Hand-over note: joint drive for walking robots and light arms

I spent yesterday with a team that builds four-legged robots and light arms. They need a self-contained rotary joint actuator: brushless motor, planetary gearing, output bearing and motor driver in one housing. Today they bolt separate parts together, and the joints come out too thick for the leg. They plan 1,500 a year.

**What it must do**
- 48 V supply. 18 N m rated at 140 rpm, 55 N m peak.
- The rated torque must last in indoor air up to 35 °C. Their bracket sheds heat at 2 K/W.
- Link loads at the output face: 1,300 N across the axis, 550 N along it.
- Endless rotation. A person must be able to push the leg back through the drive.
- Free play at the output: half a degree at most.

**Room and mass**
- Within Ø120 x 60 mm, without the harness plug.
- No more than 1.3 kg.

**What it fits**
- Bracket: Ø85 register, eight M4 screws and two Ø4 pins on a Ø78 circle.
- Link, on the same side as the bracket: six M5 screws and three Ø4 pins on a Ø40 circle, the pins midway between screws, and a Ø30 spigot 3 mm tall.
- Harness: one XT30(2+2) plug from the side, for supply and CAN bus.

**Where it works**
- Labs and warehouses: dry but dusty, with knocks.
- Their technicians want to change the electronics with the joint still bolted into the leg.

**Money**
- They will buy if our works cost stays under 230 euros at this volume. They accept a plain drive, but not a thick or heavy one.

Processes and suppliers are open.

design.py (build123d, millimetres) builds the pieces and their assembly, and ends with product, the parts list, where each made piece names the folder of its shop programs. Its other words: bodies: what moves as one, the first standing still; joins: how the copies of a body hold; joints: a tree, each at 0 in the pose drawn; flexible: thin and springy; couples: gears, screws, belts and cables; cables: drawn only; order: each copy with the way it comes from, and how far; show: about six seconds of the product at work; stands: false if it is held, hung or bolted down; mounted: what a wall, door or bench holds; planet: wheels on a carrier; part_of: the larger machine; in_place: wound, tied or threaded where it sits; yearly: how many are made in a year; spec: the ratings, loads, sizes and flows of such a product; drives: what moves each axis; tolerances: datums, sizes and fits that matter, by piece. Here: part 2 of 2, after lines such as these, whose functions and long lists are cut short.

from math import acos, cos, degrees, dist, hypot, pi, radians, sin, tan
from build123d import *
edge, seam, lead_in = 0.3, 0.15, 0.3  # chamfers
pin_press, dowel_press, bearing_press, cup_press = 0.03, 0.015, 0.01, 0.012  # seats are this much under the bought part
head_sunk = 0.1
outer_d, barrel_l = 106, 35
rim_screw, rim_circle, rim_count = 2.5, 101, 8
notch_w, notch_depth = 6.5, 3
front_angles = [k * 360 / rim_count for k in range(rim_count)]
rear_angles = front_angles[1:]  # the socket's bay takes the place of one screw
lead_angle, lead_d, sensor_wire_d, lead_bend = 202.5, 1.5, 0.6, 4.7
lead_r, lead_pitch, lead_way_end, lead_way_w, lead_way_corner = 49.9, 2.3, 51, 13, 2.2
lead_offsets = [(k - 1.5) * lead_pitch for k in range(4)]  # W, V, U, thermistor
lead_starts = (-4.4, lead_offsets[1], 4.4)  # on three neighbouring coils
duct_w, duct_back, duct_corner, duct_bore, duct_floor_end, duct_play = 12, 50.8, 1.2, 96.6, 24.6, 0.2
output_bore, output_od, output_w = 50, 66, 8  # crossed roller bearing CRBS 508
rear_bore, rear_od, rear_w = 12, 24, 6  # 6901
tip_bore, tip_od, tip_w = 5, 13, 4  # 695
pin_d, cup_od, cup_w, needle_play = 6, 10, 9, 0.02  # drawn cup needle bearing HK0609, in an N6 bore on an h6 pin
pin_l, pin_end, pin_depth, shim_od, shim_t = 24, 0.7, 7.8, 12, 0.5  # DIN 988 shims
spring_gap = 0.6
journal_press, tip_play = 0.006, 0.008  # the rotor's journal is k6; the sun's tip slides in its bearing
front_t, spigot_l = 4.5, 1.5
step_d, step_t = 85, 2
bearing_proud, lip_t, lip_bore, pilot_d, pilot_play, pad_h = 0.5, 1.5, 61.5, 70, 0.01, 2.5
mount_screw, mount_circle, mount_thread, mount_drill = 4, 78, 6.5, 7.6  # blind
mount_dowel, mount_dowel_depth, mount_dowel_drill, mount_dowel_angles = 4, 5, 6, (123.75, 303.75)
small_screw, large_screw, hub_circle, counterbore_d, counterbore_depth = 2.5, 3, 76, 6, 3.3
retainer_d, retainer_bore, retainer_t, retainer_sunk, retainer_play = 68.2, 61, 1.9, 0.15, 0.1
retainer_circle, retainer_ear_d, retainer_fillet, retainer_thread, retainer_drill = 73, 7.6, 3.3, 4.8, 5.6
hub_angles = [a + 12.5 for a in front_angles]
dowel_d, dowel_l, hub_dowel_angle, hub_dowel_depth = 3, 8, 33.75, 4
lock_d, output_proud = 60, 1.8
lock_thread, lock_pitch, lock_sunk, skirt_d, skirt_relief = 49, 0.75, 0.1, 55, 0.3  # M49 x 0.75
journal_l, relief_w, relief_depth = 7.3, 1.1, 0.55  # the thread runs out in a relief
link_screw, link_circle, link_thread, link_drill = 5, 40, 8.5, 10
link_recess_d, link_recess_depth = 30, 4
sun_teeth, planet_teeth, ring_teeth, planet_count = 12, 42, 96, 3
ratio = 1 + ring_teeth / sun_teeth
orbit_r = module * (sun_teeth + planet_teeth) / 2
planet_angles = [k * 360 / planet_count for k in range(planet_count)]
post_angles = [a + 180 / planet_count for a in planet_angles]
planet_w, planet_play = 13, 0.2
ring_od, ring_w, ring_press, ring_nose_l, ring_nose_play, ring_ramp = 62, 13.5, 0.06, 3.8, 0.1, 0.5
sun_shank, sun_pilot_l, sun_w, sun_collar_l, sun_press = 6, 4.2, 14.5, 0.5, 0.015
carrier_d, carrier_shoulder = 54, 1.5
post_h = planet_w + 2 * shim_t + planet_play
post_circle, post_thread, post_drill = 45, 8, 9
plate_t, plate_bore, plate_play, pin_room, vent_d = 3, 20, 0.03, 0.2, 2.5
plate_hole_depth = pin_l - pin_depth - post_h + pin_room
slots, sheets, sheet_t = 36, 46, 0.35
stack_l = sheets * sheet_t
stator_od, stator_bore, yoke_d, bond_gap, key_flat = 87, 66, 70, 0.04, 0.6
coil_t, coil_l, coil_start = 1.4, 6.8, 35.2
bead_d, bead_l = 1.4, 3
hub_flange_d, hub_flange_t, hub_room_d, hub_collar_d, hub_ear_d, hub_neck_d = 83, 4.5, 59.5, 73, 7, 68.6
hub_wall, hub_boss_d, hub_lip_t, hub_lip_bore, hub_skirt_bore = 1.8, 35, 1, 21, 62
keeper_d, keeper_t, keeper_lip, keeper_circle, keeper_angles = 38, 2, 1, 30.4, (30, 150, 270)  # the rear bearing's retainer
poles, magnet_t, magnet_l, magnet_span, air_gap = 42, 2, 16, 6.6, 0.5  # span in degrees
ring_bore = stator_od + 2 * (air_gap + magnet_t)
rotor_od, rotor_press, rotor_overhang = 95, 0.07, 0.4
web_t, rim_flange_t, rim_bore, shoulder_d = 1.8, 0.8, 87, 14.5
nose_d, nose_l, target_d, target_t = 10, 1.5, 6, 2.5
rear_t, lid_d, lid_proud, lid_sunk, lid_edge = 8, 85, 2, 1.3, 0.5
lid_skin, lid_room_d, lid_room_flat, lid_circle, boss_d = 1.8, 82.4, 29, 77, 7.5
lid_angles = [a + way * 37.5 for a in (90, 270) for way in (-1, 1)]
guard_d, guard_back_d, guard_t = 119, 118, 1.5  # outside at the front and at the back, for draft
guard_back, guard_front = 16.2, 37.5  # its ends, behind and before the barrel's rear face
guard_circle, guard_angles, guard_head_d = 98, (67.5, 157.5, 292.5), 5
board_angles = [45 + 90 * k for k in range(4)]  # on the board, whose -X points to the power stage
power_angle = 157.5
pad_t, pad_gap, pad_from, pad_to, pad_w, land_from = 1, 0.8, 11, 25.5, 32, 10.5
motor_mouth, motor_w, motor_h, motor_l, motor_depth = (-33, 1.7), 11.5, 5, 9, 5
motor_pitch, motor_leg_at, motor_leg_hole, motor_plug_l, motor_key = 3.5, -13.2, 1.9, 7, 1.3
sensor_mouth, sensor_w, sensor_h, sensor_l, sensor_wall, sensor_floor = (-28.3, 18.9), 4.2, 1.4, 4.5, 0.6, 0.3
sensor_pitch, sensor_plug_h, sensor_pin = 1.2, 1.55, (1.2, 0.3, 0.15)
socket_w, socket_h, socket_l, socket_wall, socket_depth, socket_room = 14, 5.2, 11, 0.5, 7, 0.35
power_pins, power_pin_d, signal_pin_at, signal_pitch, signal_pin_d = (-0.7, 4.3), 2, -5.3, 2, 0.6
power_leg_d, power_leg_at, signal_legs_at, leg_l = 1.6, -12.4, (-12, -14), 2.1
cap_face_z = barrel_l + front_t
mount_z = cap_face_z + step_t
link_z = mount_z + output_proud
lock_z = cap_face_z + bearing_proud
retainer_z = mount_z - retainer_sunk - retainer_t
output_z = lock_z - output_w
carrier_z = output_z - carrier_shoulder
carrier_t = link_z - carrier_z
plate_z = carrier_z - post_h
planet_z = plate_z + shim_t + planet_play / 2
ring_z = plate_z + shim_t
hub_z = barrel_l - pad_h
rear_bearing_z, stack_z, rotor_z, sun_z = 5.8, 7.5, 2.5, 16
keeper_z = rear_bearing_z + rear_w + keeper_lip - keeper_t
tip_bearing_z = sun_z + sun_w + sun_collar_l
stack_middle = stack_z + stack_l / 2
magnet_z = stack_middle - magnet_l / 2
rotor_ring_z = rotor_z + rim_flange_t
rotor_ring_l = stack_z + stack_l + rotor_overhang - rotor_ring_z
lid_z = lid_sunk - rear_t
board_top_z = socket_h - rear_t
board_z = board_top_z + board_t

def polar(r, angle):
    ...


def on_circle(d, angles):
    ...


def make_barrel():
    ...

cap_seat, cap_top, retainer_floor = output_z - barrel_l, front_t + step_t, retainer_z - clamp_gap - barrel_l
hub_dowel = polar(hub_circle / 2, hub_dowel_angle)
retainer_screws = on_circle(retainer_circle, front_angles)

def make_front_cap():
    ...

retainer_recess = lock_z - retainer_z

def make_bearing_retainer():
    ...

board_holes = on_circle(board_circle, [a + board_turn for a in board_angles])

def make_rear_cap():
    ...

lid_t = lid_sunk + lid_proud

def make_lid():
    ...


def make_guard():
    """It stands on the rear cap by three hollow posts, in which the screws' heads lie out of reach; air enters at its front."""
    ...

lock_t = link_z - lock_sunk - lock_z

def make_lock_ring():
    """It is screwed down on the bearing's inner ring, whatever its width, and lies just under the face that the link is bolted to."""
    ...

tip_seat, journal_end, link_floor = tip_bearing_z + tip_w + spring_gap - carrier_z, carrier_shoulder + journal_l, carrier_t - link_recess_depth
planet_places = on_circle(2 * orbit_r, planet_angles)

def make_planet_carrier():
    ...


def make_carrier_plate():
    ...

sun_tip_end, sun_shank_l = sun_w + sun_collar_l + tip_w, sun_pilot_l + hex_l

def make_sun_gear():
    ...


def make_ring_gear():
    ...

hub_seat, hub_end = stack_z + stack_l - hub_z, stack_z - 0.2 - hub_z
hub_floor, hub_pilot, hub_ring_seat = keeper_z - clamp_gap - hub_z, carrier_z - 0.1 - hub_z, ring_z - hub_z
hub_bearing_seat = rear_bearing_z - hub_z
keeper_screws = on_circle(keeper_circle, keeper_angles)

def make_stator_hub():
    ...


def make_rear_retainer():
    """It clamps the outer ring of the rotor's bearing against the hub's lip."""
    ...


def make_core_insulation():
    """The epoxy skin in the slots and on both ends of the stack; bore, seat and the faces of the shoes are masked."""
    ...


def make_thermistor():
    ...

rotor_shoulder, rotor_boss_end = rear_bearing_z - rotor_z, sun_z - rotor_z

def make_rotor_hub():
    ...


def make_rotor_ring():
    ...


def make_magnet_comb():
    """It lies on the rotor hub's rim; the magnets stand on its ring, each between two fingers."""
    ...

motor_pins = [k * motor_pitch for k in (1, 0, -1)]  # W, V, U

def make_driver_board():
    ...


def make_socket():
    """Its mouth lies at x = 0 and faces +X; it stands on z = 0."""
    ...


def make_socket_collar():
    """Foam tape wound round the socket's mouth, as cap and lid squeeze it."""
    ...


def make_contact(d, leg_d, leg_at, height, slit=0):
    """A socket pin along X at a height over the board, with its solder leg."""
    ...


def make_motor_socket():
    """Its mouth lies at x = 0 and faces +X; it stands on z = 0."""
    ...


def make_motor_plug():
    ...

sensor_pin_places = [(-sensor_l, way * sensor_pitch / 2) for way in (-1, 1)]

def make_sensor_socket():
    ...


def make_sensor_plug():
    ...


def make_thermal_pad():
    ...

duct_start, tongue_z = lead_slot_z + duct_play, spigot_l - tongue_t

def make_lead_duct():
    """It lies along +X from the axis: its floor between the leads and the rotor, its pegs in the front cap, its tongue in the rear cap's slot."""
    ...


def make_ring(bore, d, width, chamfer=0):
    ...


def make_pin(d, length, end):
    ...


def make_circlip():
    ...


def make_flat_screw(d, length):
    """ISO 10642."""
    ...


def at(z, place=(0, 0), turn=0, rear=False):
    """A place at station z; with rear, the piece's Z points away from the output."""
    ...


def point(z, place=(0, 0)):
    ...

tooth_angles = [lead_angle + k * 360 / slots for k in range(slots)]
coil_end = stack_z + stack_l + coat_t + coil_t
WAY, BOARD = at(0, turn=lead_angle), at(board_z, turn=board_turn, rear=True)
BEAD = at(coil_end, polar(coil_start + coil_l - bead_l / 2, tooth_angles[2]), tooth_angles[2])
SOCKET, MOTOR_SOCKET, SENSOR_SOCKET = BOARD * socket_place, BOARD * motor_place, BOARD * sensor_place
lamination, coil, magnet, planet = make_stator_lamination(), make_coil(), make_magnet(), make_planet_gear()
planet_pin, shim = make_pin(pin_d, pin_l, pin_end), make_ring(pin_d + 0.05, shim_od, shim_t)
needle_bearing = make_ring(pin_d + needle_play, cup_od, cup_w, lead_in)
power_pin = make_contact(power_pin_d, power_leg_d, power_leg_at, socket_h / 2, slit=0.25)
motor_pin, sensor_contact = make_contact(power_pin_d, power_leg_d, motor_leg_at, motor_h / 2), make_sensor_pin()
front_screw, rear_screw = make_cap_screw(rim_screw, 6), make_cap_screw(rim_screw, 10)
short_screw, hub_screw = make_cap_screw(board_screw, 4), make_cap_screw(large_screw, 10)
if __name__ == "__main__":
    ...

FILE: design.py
    retainer_screw, lid_screw, carrier_screw = make_flat_screw(small_screw, 6), make_flat_screw(small_screw, 8), make_flat_screw(large_screw, 10)
    assembly = Compound(children=[
        at(0) * make_barrel(),  # Barrel-1
        at(barrel_l) * make_front_cap(),  # Front cap-1
        at(retainer_z) * make_bearing_retainer(),  # Bearing retainer-1
        at(0) * make_rear_cap(),  # Rear cap-1
        at(lid_z) * make_lid(),  # Lid-1
        at(0) * make_guard(),  # Guard-1
        at(hub_z) * make_stator_hub(),  # Stator hub-1
        at(keeper_z) * make_rear_retainer(),  # Rear retainer-1
        at(ring_z) * make_ring_gear(),  # Ring gear-1
        *[at(stack_z + stack_l - (k + 1) * sheet_t, turn=lead_angle) * lamination for k in range(sheets)],  # Stator lamination
        at(stack_z, turn=lead_angle) * make_core_insulation(),  # Core insulation-1
        *[at(stack_middle, polar(coil_start, a), a) * coil for a in tooth_angles],  # Stator coil
        BEAD * make_thermistor(),  # Thermistor-1
        WAY * make_lead_duct(),  # Lead duct-1
        at(rotor_z) * make_rotor_hub(),  # Rotor hub-1
        at(rotor_ring_z) * make_rotor_ring(),  # Rotor ring-1
        at(rear_bearing_z) * make_magnet_comb(),  # Magnet comb-1
        *[at(magnet_z, turn=k * 360 / poles) * magnet for k in range(0, poles, 2)],  # Rotor magnet north
        *[at(magnet_z, turn=k * 360 / poles) * magnet for k in range(1, poles, 2)],  # Rotor magnet south
        at(rotor_z - nose_l) * make_pin(target_d, target_t, 0.15),  # Encoder magnet-1
        at(sun_z) * make_sun_gear(),  # Sun gear-1
        at(rear_bearing_z) * make_ring(rear_bore, 15.8, rear_w, 0.1),  # Rear bearing inner ring-1
        at(rear_bearing_z) * make_ring(16.3, rear_od, rear_w, 0.3),  # Rear bearing outer ring-1
        at(rear_bearing_z + rear_w) * make_circlip(),  # Circlip-1
        at(tip_bearing_z) * make_ring(tip_bore, 7.6, tip_w, 0.1),  # Tip bearing inner ring-1
        at(tip_bearing_z) * make_ring(8.1, tip_od, tip_w, 0.3),  # Tip bearing outer ring-1
        at(tip_bearing_z + tip_w) * make_ring(9.5, tip_od - 0.2, spring_gap),  # Wave washer-1
        at(carrier_z) * make_planet_carrier(),  # Planet carrier-1
        at(plate_z) * make_carrier_plate(),  # Carrier plate-1
        at(lock_z) * make_lock_ring(),  # Lock ring-1
        at(output_z) * make_ring(output_bore, 57.6, output_w, 0.3),  # Output bearing inner ring-1
        at(output_z) * make_ring(58, output_od, output_w, 0.3),  # Output bearing outer ring-1
        *[at(planet_z, p, a + 180 / planet_teeth) * planet for p, a in zip(planet_places, planet_angles)],  # Planet gear
        *[at(planet_z + (planet_w - cup_w) / 2, p) * needle_bearing for p in planet_places],  # Needle bearing
        *[at(carrier_z + pin_depth - pin_l, p) * planet_pin for p in planet_places],  # Planet pin
        *[at(z, p) * shim for z in (carrier_z - shim_t, plate_z) for p in planet_places],  # Planet shim
        at(hub_z - hub_flange_t, hub_dowel) * make_pin(dowel_d, dowel_l, lead_in),  # Hub dowel-1
        BOARD * make_driver_board(),  # Driver board-1
        SOCKET * make_socket(),  # Socket-1
        SOCKET * make_socket_collar(),  # Socket collar-1
        *[SOCKET * Pos(0, -v) * power_pin for v in power_pins],  # Power pin
        SOCKET * Pos(0, -signal_pin_at) * make_contact(signal_pin_d, signal_pin_d, signal_legs_at[0], (socket_h - signal_pitch) / 2),  # CAN low pin-1
        SOCKET * Pos(0, -signal_pin_at) * make_contact(signal_pin_d, signal_pin_d, signal_legs_at[1], (socket_h + signal_pitch) / 2),  # CAN high pin-1
        MOTOR_SOCKET * make_motor_socket(),  # Motor socket-1
        *[MOTOR_SOCKET * Pos(0, v) * motor_pin for v in motor_pins],  # Motor pin
        MOTOR_SOCKET * make_motor_plug(),  # Motor plug-1
        SENSOR_SOCKET * make_sensor_socket(),  # Sensor socket-1
        *[SENSOR_SOCKET * Pos(p) * sensor_contact for p in sensor_pin_places],  # Sensor pin
        SENSOR_SOCKET * make_sensor_plug(),  # Sensor plug-1
        at(board_z + pad_gap, polar((pad_from + pad_to) / 2, power_angle), power_angle, rear=True) * make_thermal_pad(),  # Thermal pad-1
        *[at(cap_face_z - notch_depth, p) * front_screw for p in on_circle(rim_circle, front_angles)],  # Front cap screw
        *[at(notch_depth - rear_t, p, rear=True) * rear_screw for p in on_circle(rim_circle, rear_angles)],  # Rear cap screw
        *[at(retainer_z + retainer_t - head_sunk, p) * retainer_screw for p in retainer_screws],  # Retainer screw
        *[at(keeper_z + keeper_t - head_sunk, p) * retainer_screw for p in keeper_screws],  # Rear retainer screw
        *[at(mount_z - counterbore_depth, p) * hub_screw for p in on_circle(hub_circle, hub_angles)],  # Hub screw
        *[at(plate_z - plate_t + head_sunk, p, rear=True) * carrier_screw for p in on_circle(post_circle, post_angles)],  # Carrier screw
        *[at(lid_z - lid_t + head_sunk, p, rear=True) * lid_screw for p in on_circle(lid_circle, lid_angles)],  # Lid screw
        *[at(-rear_t - guard_t, p, rear=True) * front_screw for p in on_circle(guard_circle, guard_angles)],  # Guard screw
        *[at(board_top_z, p, rear=True) * short_screw for p in board_holes],  # Board screw
    ])


def copies(name, count, first=1):
    return [f"{name}-{k}" for k in range(first, first + count)]


def made(folder, material, finish):
    return {"folder": folder, "material": material, "finish": finish}


def step(names, way, travel=30):
    return {"put": [names] if isinstance(names, str) else names, "from": way, "travel": travel}


def heading(frame, way):
    return [round(c, 3) for c in ((frame * Pos(way)).position - frame.position).normalized()]


def station(frame, place, way):
    return ["housing", [round(c, 3) for c in (frame * Pos(place)).position], heading(frame, way)]


def lead(d, finish, start, groove, low_z, end):
    """From the winding in an arch over the rotor's edge, back through a groove of the duct, and inward under its tongue to a plug."""
    return {"d": d, "finish": finish, "through": [
        *start, station(WAY, (lead_r, groove, duct_floor_end), (0, 0, -1)), station(WAY, (lead_r, groove, low_z + lead_bend), (0, 0, -1)),
        station(WAY, (lead_r - lead_bend, groove, low_z), (-1, 0, 0)), end]}


def phase_lead(finish, across, groove, pin):
    start = [station(WAY, (lead_r - 2 * lead_bend, across, coil_end - 0.9), (0, 0, 1)),
             station(WAY, (lead_r - lead_bend, groove + (across - groove) / 4, duct_floor_end + lead_bend), (3 * lead_bend, groove - across, 0))]
    return lead(lead_d, finish, start, groove, tongue_z - duct_play - lead_bend, station(MOTOR_SOCKET, (motor_plug_l, pin, motor_h / 2), (-1, 0, 0)))


def sensor_wire(way):
    beside, groove, bend = way * (sensor_wire_d + 0.1) / 2, lead_offsets[-1], 4 * sensor_wire_d
    start = [station(BEAD, (bead_l / 2, beside, bead_d / 2), (1, 0, 0)), station(WAY, (lead_r - 2.5 * bend + beside, 2.5 * groove, duct_floor_end + bend), (0.2, -1, 0)),
             station(WAY, (lead_r - bend, groove + beside, duct_floor_end + bend), (1, 0, 0))]
    return lead(sensor_wire_d, "white plastic", start, groove + beside, board_top_z - 0.7, station(SENSOR_SOCKET, (0, -way * sensor_pitch / 2, sensor_h / 2 + 0.2), (-1, 0, 0)))


FRONT, REAR = [1, 0, 0], [-1, 0, 0]
BLACK, AL_6061, AL_7075, GEAR_STEEL, PBT = "black anodised", "aluminium 6061-T6", "aluminium 7075-T6", "case-hardening steel 16MnCr5", "PBT-GF30"
CROSSED_ROLLER = "crossed roller bearing CRBS 508 UU, 50 x 66 x 8, sealed"
REAR_BEARING = "deep groove ball bearing 6901-2RS C3, 12 x 24 x 6, sealed"  # C3, as both rings are pressed; its seals keep the gears' grease in the hub
XT30 = "XT30(2+2) PW-M power and CAN connector, 15 A lasting, 30 A peak"
MR30 = "MR30PW-M three-pole connector, 15 A lasting, 30 A peak"
EZMATE = "Pico-EZmate 78171-0002 two-pole connector"
ARC_MAGNET = "NdFeB arc magnet N42SH, 5.2 x 2 x 16, nickel plated"  # sintered NdFeB
laminations, coils = copies("Stator lamination", sheets), copies("Stator coil", slots)
magnets = copies("Rotor magnet north", poles // 2) + copies("Rotor magnet south", poles // 2)
planets, needle_bearings, planet_pins = (copies(name, planet_count) for name in ("Planet gear", "Needle bearing", "Planet pin"))
socket_pins, phase_pins, sensor_pins = [*copies("Power pin", 2), "CAN low pin-1", "CAN high pin-1"], copies("Motor pin", 3), copies("Sensor pin", 2)
# The rated torque lasts on a metal bracket that sheds 2 K/W or better; the bare case alone sheds the heat of 10 N m, under its guard less, and the two thermistors then cut the current back.
rated_torque, peak_torque, rated_rpm = 18, 55, 140
lock_threads = lambda male, start, end: [{"male": male, "d": lock_thread, "pitch": lock_pitch, "from": [0, 0, start], "to": [0, 0, end]}]

product = {
    "name": "BLDC planetary gear joint actuator for robots, 48 V",
    "yearly": 1500,
    "pieces": {
        "Barrel": made("barrel", AL_6061, BLACK),
        "Front cap": made("front_cap", AL_6061, BLACK),
        "Bearing retainer": made("bearing_retainer", AL_6061, BLACK),
        "Rear cap": made("rear_cap", AL_6061, BLACK),
        "Lid": made("lid", AL_6061, BLACK),
        "Guard": made("guard", PBT, "black plastic"),
        "Lock ring": {**made("lock_ring", AL_6061, BLACK), "threads": lock_threads(False, 0, lock_t)},
        "Stator hub": made("stator_hub", AL_6061, "aluminium"),
        "Rear retainer": made("rear_retainer", AL_6061, "aluminium"),
        "Planet carrier": {**made("planet_carrier", AL_7075, BLACK), "threads": lock_threads(True, journal_end + relief_w, carrier_t)},
        "Carrier plate": made("carrier_plate", AL_7075, "aluminium"),
        "Rotor hub": made("rotor_hub", AL_7075, "aluminium"),
        "Rotor ring": made("rotor_ring", "mild steel S235", "zinc steel"),
        "Magnet comb": made("magnet_comb", PBT, "black plastic"),
        "Stator lamination": made("stator_lamination", "electrical steel M270-35A", "steel"),
        "Lead duct": made("lead_duct", PBT, "black plastic"),
        "Sun gear": made("sun_gear", GEAR_STEEL, "steel"),
        "Planet gear": made("planet_gear", GEAR_STEEL, "steel"),
        "Ring gear": made("ring_gear", "alloy steel 42CrMo4", "steel"),  # bought hardened and tempered to 30 HRC
        "Driver board": made("driver_board", "FR4", "green plastic"),
        "Thermal pad": made("thermal_pad", "silicone", "grey rubber"),  # filled with ceramic powder
        "Core insulation": {"bought": "epoxy resin powder for slot insulation, class H, fused on 0.2 thick", "material": "bakelite", "finish": "green plastic", "grams": 3.5},
        "Stator coil": {"bought": "enamelled copper winding wire 0.63 mm, class H, 20 turns", "material": "copper", "finish": "copper", "grams": 2.5},
        "Thermistor": {"bought": "NTC thermistor 10 kOhm, glass bead", "material": "glass", "finish": "black plastic", "grams": 0.02},
        "Rotor magnet north": {"bought": f"{ARC_MAGNET}, north pole inside", "material": "steel", "finish": "nickel", "grams": 1.25},
        "Rotor magnet south": {"bought": f"{ARC_MAGNET}, south pole inside", "material": "steel", "finish": "nickel", "grams": 1.25},
        "Encoder magnet": {"bought": "MAGNET 6x2.5"},  # magnetised across its diameter
        "Output bearing inner ring": {"bought": CROSSED_ROLLER, "material": "bearing steel 100Cr6", "finish": "steel", "grams": 39},
        "Output bearing outer ring": {"bought": CROSSED_ROLLER, "material": "bearing steel 100Cr6", "finish": "steel", "grams": 45},
        "Rear bearing inner ring": {"bought": REAR_BEARING, "material": "bearing steel 100Cr6", "finish": "steel", "grams": 4},
        "Rear bearing outer ring": {"bought": REAR_BEARING, "material": "bearing steel 100Cr6", "finish": "steel", "grams": 7},
        "Tip bearing inner ring": {"bought": "BEARING 695"},
        "Tip bearing outer ring": {"bought": "BEARING 695"},
        "Needle bearing": {"bought": "drawn cup needle roller bearing HK0609, 6 x 10 x 9", "material": "bearing steel 100Cr6", "finish": "steel", "grams": 2.5},
        "Planet pin": {"bought": "hardened and ground bearing pin 6 h6 x 24 h12, 60 HRC", "material": "bearing steel 100Cr6", "finish": "steel", "grams": 5.3},
        "Planet shim": {"bought": "hardened shim washer DIN 988 6x12x0.5", "material": "spring steel", "finish": "steel", "grams": 0.3},
        "Wave washer": {"bought": "wave spring washer for a 13 mm bearing, 1.2 high free, 15 N at 0.6", "material": "spring steel", "finish": "steel", "grams": 0.1, "flexible": True},
        "Circlip": {"bought": "circlip DIN 471 12x1", "material": "spring steel", "finish": "blackened steel", "grams": 0.5, "flexible": True},
        "Hub dowel": {"bought": "ISO2338 3x8"},
        "Socket": {"bought": XT30, "material": "PA6", "finish": "black plastic", "grams": 0.6},
        "Socket collar": {"bought": "self-adhesive silicone foam tape 2 x 0.8, soft", "material": "silicone", "finish": "grey rubber", "grams": 0.02, "flexible": True},
        "Power pin": {"bought": XT30, "material": "brass C360", "finish": "gold", "grams": 0.4},
        "CAN low pin": {"bought": XT30, "material": "brass C260", "finish": "gold", "grams": 0.04},
        "CAN high pin": {"bought": XT30, "material": "brass C260", "finish": "gold", "grams": 0.04},
        "Motor socket": {"bought": MR30, "material": "PA6", "finish": "yellow plastic", "grams": 0.4},
        "Motor pin": {"bought": MR30, "material": "brass C360", "finish": "gold", "grams": 0.35},
        "Motor plug": {"bought": "MR30-FB three-pole plug, 15 A lasting, 30 A peak", "material": "PA6", "finish": "yellow plastic", "grams": 1.3},
        "Sensor socket": {"bought": EZMATE, "material": "PA6", "finish": "black plastic", "grams": 0.03},
        "Sensor pin": {"bought": EZMATE, "material": "brass C260", "finish": "gold"},
        "Sensor plug": {"bought": "Pico-EZmate 78172-0002 two-pole plug with crimped contacts", "material": "PA6", "finish": "black plastic", "grams": 0.03},
        "Front cap screw": {"bought": "ISO4762 M2.5x6", "finish": "stainless steel"},
        "Rear cap screw": {"bought": "ISO4762 M2.5x10", "finish": "stainless steel"},
        "Retainer screw": {"bought": "ISO10642 M2.5x6"},
        "Rear retainer screw": {"bought": "ISO10642 M2.5x6"},
        "Lid screw": {"bought": "ISO10642 M2.5x8"},
        "Guard screw": {"bought": "ISO4762 M2.5x6", "finish": "stainless steel"},
        "Hub screw": {"bought": "ISO4762 M3x10"},
        "Carrier screw": {"bought": "ISO10642 M3x10"},
        "Board screw": {"bought": "ISO4762 M2x4"},
    },
    "bodies": {
        "housing": ["Barrel-1"],
        "output": ["Planet carrier-1", "Carrier plate-1", "Lock ring-1", "Output bearing inner ring-1", "Tip bearing outer ring-1", "Wave washer-1", *planet_pins,
                   *copies("Planet shim", 2 * planet_count), *copies("Carrier screw", planet_count)],
        "rotor": ["Rotor hub-1", "Rotor ring-1", "Magnet comb-1", "Sun gear-1", "Encoder magnet-1", "Circlip-1", "Rear bearing inner ring-1", "Tip bearing inner ring-1", *magnets],
        **{f"planet {k + 1}": [planets[k], needle_bearings[k]] for k in range(planet_count)},
    },
    "joins": [
        ["Ring gear-1", "Stator hub-1", "press"], ["Rear bearing outer ring-1", "Stator hub-1", "press"], ["Hub dowel-1", "Stator hub-1", "press"],
        *[[a, b, "glue"] for a, b in zip(laminations, laminations[1:])],  # by their bonding varnish, baked in a clamp
        *[[name, "Stator hub-1", "glue"] for name in laminations], ["Core insulation-1", laminations[0], "glue"],
        *[[name, "Core insulation-1", "glue"] for name in coils],  # wound on, and varnished
        ["Thermistor-1", coils[2], "glue"], ["Lead duct-1", "Front cap-1", "press"],
        ["Sun gear-1", "Rotor hub-1", "press"],  # on its pilot; retaining compound fills the hexagon's play
        ["Rotor ring-1", "Rotor hub-1", "press"],  # with retaining compound, which carries the torque when cold eases the fit
        ["Magnet comb-1", "Rotor hub-1", "glue"], *[[name, "Rotor ring-1", "glue"] for name in magnets], ["Encoder magnet-1", "Rotor hub-1", "glue"],
        ["Circlip-1", "Rotor hub-1", "snap"],
        *[[name, "Planet carrier-1", "press"] for name in planet_pins], *[[cup, gear, "press"] for cup, gear in zip(needle_bearings, planets)],
        *[[name, "Driver board-1", "solder"] for name in socket_pins + phase_pins + sensor_pins],
        ["Socket collar-1", "Socket-1", "glue"],
        ["Motor plug-1", "Motor socket-1", "press"], ["Sensor plug-1", "Sensor socket-1", "press"],
        ["Thermal pad-1", "Rear cap-1", "glue"],  # it clings by its own tack, and the board squeezes it by a fifth
    ],
    "joints": [
        {"name": "output", "type": "hinge", "on": "housing", "moves": "output", "at": point(output_z + output_w / 2), "axis": FRONT},
        {"name": "rotor", "type": "hinge", "on": "housing", "moves": "rotor", "at": point(rear_bearing_z + rear_w / 2), "axis": FRONT},
        *[{"name": f"planet {k + 1}", "type": "hinge", "on": "output", "moves": f"planet {k + 1}", "at": point(planet_z + planet_w / 2, p), "axis": FRONT} for k, p in enumerate(planet_places)],
    ],
    "couples": [
        *[{"follows": f"planet {k + 1}", "drive": "output", "ratio": -ring_teeth / planet_teeth, "between": [planets[k], "Ring gear-1"], "planet": True} for k in range(planet_count)],
        {"follows": "rotor", "drive": "output", "ratio": ratio, "between": ["Sun gear-1", planets[0]], "planet": True},
    ],
    "drives": [{"joint": "output", "by": [coils[0], "Rotor ring-1"], "rated": rated_torque, "peak": peak_torque, "speed": 6 * rated_rpm, "brake": False}],
    # Rails: 48 V, 6.5 A rated and 15 A fused, from the socket's power pins to the three half bridges and the first converter;
    # 12 V, 0.15 A from that converter for the gate drivers and the second; 5 V, 0.19 A from the second for the CAN transceiver and the regulator; 3.3 V, 0.07 A for controller, amplifiers and encoder.
    # Motor: half bridges U, V and W, 6.8 A rms rated and 21 A rms peak, through the motor socket, its plug and three AWG 18 thin-wall PTFE leads.
    # Each phase is two paths of six coils, in star; the link wires on the coil ends, to which the leads are joined, are left out
    # Winding thermistor: to an analogue input, through the sensor socket, its plug and two AWG 30 wires.
    # Encoder: on the board, facing the rotor's magnet. It repeats every 40 degrees of the output, so the robot homes the joint after a loss of power.
    # There is no brake or stop input: the robot's contactor cuts the 48 V, and the bridges open when the CAN bus falls silent.
    "cables": [
        *map(phase_lead, ("blue plastic", "yellow plastic", "red plastic"), lead_starts, lead_offsets, motor_pins),
        *map(sensor_wire, (-1, 1)),
    ],
    "tolerances": {
        "Planet carrier": {"general": "ISO 2768-mK", "datums": [[(output_bore + carrier_d) / 4, 0, carrier_shoulder], [output_bore / 2, 0, journal_end / 2]], "features": [
            {"at": [output_bore / 2, 0, journal_end / 2], "size": "h6", "ra": 0.8}, {"at": [tip_od / 2, 0, tip_seat / 2], "size": "H7", "position": 0.02, "ra": 0.8},
            *[{"at": [*p, pin_depth / 2], "size": "H7", "position": 0.02} for p in planet_places], *[{"at": [*p, pin_depth], "place": 0.05} for p in planet_places],
            {"at": [orbit_r + pin_d, 0, 0], "place": 0.03}, {"at": [*polar(orbit_r, post_angles[0]), -post_h], "place": 0.03}, {"at": [0, 0, tip_seat], "place": 0.05},
            {"at": [(link_recess_d + lock_thread) / 4, 0, carrier_t], "place": 0.03}]},
        "Carrier plate": {"general": "ISO 2768-mK", "features": [
            *[{"at": [*p, -plate_hole_depth / 2], "size": "H7", "position": 0.02} for p in planet_places],
            *[{"at": [x + (vent_d + pin_d) / 4, y, -plate_hole_depth], "place": 0.05} for x, y in planet_places]]},
        "Planet gear": {"general": "ISO 2768-mK", "datums": [[(cup_od + shim_od) / 4, 0, 0], [(cup_od - cup_press) / 2, 0, planet_w / 2]], "features": [
            {"at": [(cup_od - cup_press) / 2, 0, planet_w / 2], "size": "JS6", "ra": 0.8}, {"at": [(cup_od + shim_od) / 4, 0, planet_w], "place": 0.05}]},
        "Lock ring": {"general": "ISO 2768-mK", "datums": [[(lock_thread + skirt_d) / 4, 0, 0]], "features": [{"at": [0.49 * lock_d, 0, lock_t], "place": 0.03}]},
        "Front cap": {"general": "ISO 2768-mK", "datums": [[hub_circle / 2 + 3, 0, -pad_h], [(pilot_d - pilot_play) / 2, 0, cap_seat - lip_t / 2]], "features": [
            {"at": [(pilot_d - pilot_play) / 2, 0, cap_seat - lip_t / 2], "size": "js6"}, {"at": [output_od / 2, 0, 0], "size": "H6", "position": 0.015, "ra": 0.8},
            {"at": [step_d / 2, 0, front_t + step_t / 2], "size": "h7", "position": 0.03}, {"at": [(lip_bore + output_od) / 4, 0, cap_seat], "place": 0.03},
            {"at": [retainer_circle / 2 + 2.5, 0, retainer_floor], "place": 0.03}, {"at": [step_d / 2 - 1, 0, cap_top], "place": 0.03},
            *[{"at": [*p, cap_top - mount_dowel_depth / 2], "size": "H7", "position": 0.03} for p in on_circle(mount_circle, mount_dowel_angles)]]},
        "Bearing retainer": {"general": "ISO 2768-mK", "datums": [[(retainer_bore + output_od) / 4, 0, retainer_recess]], "features": [
            {"at": [retainer_d / 2 - 0.4, 0, 0], "place": 0.03}, {"at": [output_od / 2 - 1, 0, retainer_t], "place": 0.05}]},
        "Stator hub": {"general": "ISO 2768-mK", "datums": [[(pilot_d + hub_collar_d) / 4, 0, 0], [pilot_d / 2, 0, hub_pilot / 2]], "features": [
            {"at": [pilot_d / 2, 0, hub_pilot / 2], "size": "H6"}, {"at": [ring_od / 2, 0, hub_ring_seat + ring_w / 4], "size": "H7", "position": 0.015},
            {"at": [(rear_od - bearing_press) / 2, 0, hub_floor - rear_w / 2], "size": "JS6", "position": 0.015, "ra": 0.8},
            {"at": [(stator_bore - bond_gap) / 2, 0, (hub_end + hub_seat) / 2], "size": "js7", "position": 0.03},
            {"at": [(hub_lip_bore + rear_od) / 4, 0, hub_bearing_seat], "place": 0.03}, {"at": [keeper_d / 2, 0, hub_floor], "place": 0.03}]},
        "Rear retainer": {"general": "ISO 2768-mK", "datums": [[(hub_lip_bore + rear_od) / 4, 0, keeper_t - keeper_lip]], "features": [{"at": [keeper_circle / 2, 0, 0], "place": 0.03}]},
        "Rotor hub": {"general": "ISO 2768-mK", "datums": [[(rear_bore + shoulder_d) / 4, 0, rotor_shoulder], [(rear_bore + journal_press) / 2, 0, rotor_shoulder + rear_w / 2]], "features": [
            {"at": [(rear_bore + journal_press) / 2, 0, rotor_shoulder + rear_w / 2], "size": "js6", "ra": 0.8},
            {"at": [(ring_bore + rotor_press) / 2, 0, rotor_shoulder / 2], "size": "js7", "position": 0.03}, {"at": [sun_shank / 2, 0, rotor_boss_end - 2], "size": "JS6", "position": 0.015}]},
        "Sun gear": {"general": "ISO 2768-mK", "features": [
            {"at": [(sun_shank + sun_press) / 2, 0, -sun_pilot_l / 2], "size": "js5"}, {"at": [(tip_bore - tip_play) / 2, 0, sun_tip_end - tip_w / 2], "size": "js5", "ra": 0.8}]},
        "Rotor ring": {"general": "ISO 2768-mK", "features": [{"at": [ring_bore / 2, 0, rotor_ring_l / 2], "size": "JS7"}]},
    },
    # The gears are greased before the front group goes on; all screws and the lock ring go in with thread lock.
    "order": [
        step("Stator hub-1", FRONT),
        {"group": "stator", "steps": [
            {"put": laminations[:1]}, *[step(name, REAR, 5) for name in laminations[1:]], {"put": ["Core insulation-1"], "in_place": "poured"},
            {"put": coils, "in_place": "wound"}, step("Thermistor-1", FRONT, 10)]},
        step("@stator", REAR),
        # After the glue has cured: the oven would spoil the bearing's grease, and the ring gear swells the stator's seat.
        step(["Rear bearing inner ring-1", "Rear bearing outer ring-1"], FRONT), step("Rear retainer-1", FRONT), step(copies("Rear retainer screw", len(keeper_angles)), FRONT),
        step("Ring gear-1", FRONT), step("Hub dowel-1", FRONT, 10),
        {"group": "rotor", "steps": [
            {"put": ["Rotor hub-1"]}, step("Sun gear-1", FRONT), step("Rotor ring-1", FRONT), step("Magnet comb-1", FRONT), step(magnets, FRONT), step("Encoder magnet-1", REAR, 10)]},
        # The rotor is balanced, and lowered against the magnets' pull with a 12 mm guide sleeve over its sun, which enters the bearing first and is drawn off to the front.
        # A tube round the sleeve backs the bearing's inner ring from the front, so that the balls take none of the pressing force.
        step("@rotor", REAR, 40), step("Circlip-1", FRONT),
        *[{"group": f"planet {k + 1}", "steps": [{"put": [planets[k]]}, step(needle_bearings[k], REAR)]} for k in range(planet_count)],
        {"group": "carrier", "steps": [
            {"put": ["Planet carrier-1"]}, step("Wave washer-1", REAR), step(["Tip bearing inner ring-1", "Tip bearing outer ring-1"], REAR),
            step(planet_pins, REAR), step(copies("Planet shim", planet_count), REAR), *[step(f"@planet {k + 1}", REAR) for k in range(planet_count)],
            step(copies("Planet shim", planet_count, planet_count + 1), REAR), step("Carrier plate-1", REAR), step(copies("Carrier screw", planet_count), REAR)]},
        {"group": "front", "steps": [
            {"put": ["Front cap-1"]}, step(["Output bearing inner ring-1", "Output bearing outer ring-1"], FRONT),
            step("Bearing retainer-1", FRONT), step(copies("Retainer screw", rim_count), FRONT), step("@carrier", REAR), step("Lock ring-1", FRONT)]},
        step("@front", FRONT), step(copies("Hub screw", rim_count), FRONT),
        # The leads are laid into the duct's open grooves; their plugs hang behind the rotor while barrel and rear cap go over them.
        step("Lead duct-1", REAR, 45), step("Barrel-1", REAR, 45), step(copies("Front cap screw", rim_count), FRONT),
        step("Rear cap-1", REAR), step(copies("Rear cap screw", len(rear_angles)), REAR),
        {"group": "driver", "steps": [
            {"put": ["Driver board-1"]}, step(["Sensor socket-1", *sensor_pins], REAR), step(["Socket-1", *socket_pins], REAR), step(["Motor socket-1", *phase_pins], REAR),
            {"put": ["Socket collar-1"], "in_place": "wound"}]},
        step("Thermal pad-1", REAR), step("@driver", REAR), step(copies("Board screw", len(board_angles)), REAR),
        step("Sensor plug-1", REAR, 10), {"put": ["Motor plug-1"], "path": [[(motor_depth + 0.2) * c for c in heading(MOTOR_SOCKET, (1, 0, 0))], [-15, 0, 0]]},
        step("Lid-1", REAR), step(copies("Lid screw", len(lid_angles)), REAR),
        step("Guard-1", REAR, 60), step(copies("Guard screw", len(guard_angles)), REAR),
    ],
    "show": [{"move": {"output": 90}, "seconds": 1.2}, {"move": {"output": -90}, "seconds": 1.8}, {"move": {"output": 360}, "seconds": 3, "steady": True}],
    "stands": False, "mounted": ["Front cap-1"], "part_of": "robot leg or arm",
    "spec": {
        "size": [guard_back + link_z, guard_d, guard_d],
        "grams": 1110,
        "volts": 48, "watts": 310,
        "loads": [
                  {"joint": "output", "newton_metres": peak_torque},
                  {"on": "Planet carrier-1", "newtons": 1300, "way": [0, 0, -1], "at": point(link_z)},
                  {"on": "Planet carrier-1", "newtons": 550, "way": REAR, "at": point(link_z)}],
        "mates": [["Planet carrier-1", f"PCD {link_circle}"], ["Front cap-1", f"PCD {mount_circle}"]],
    },
}
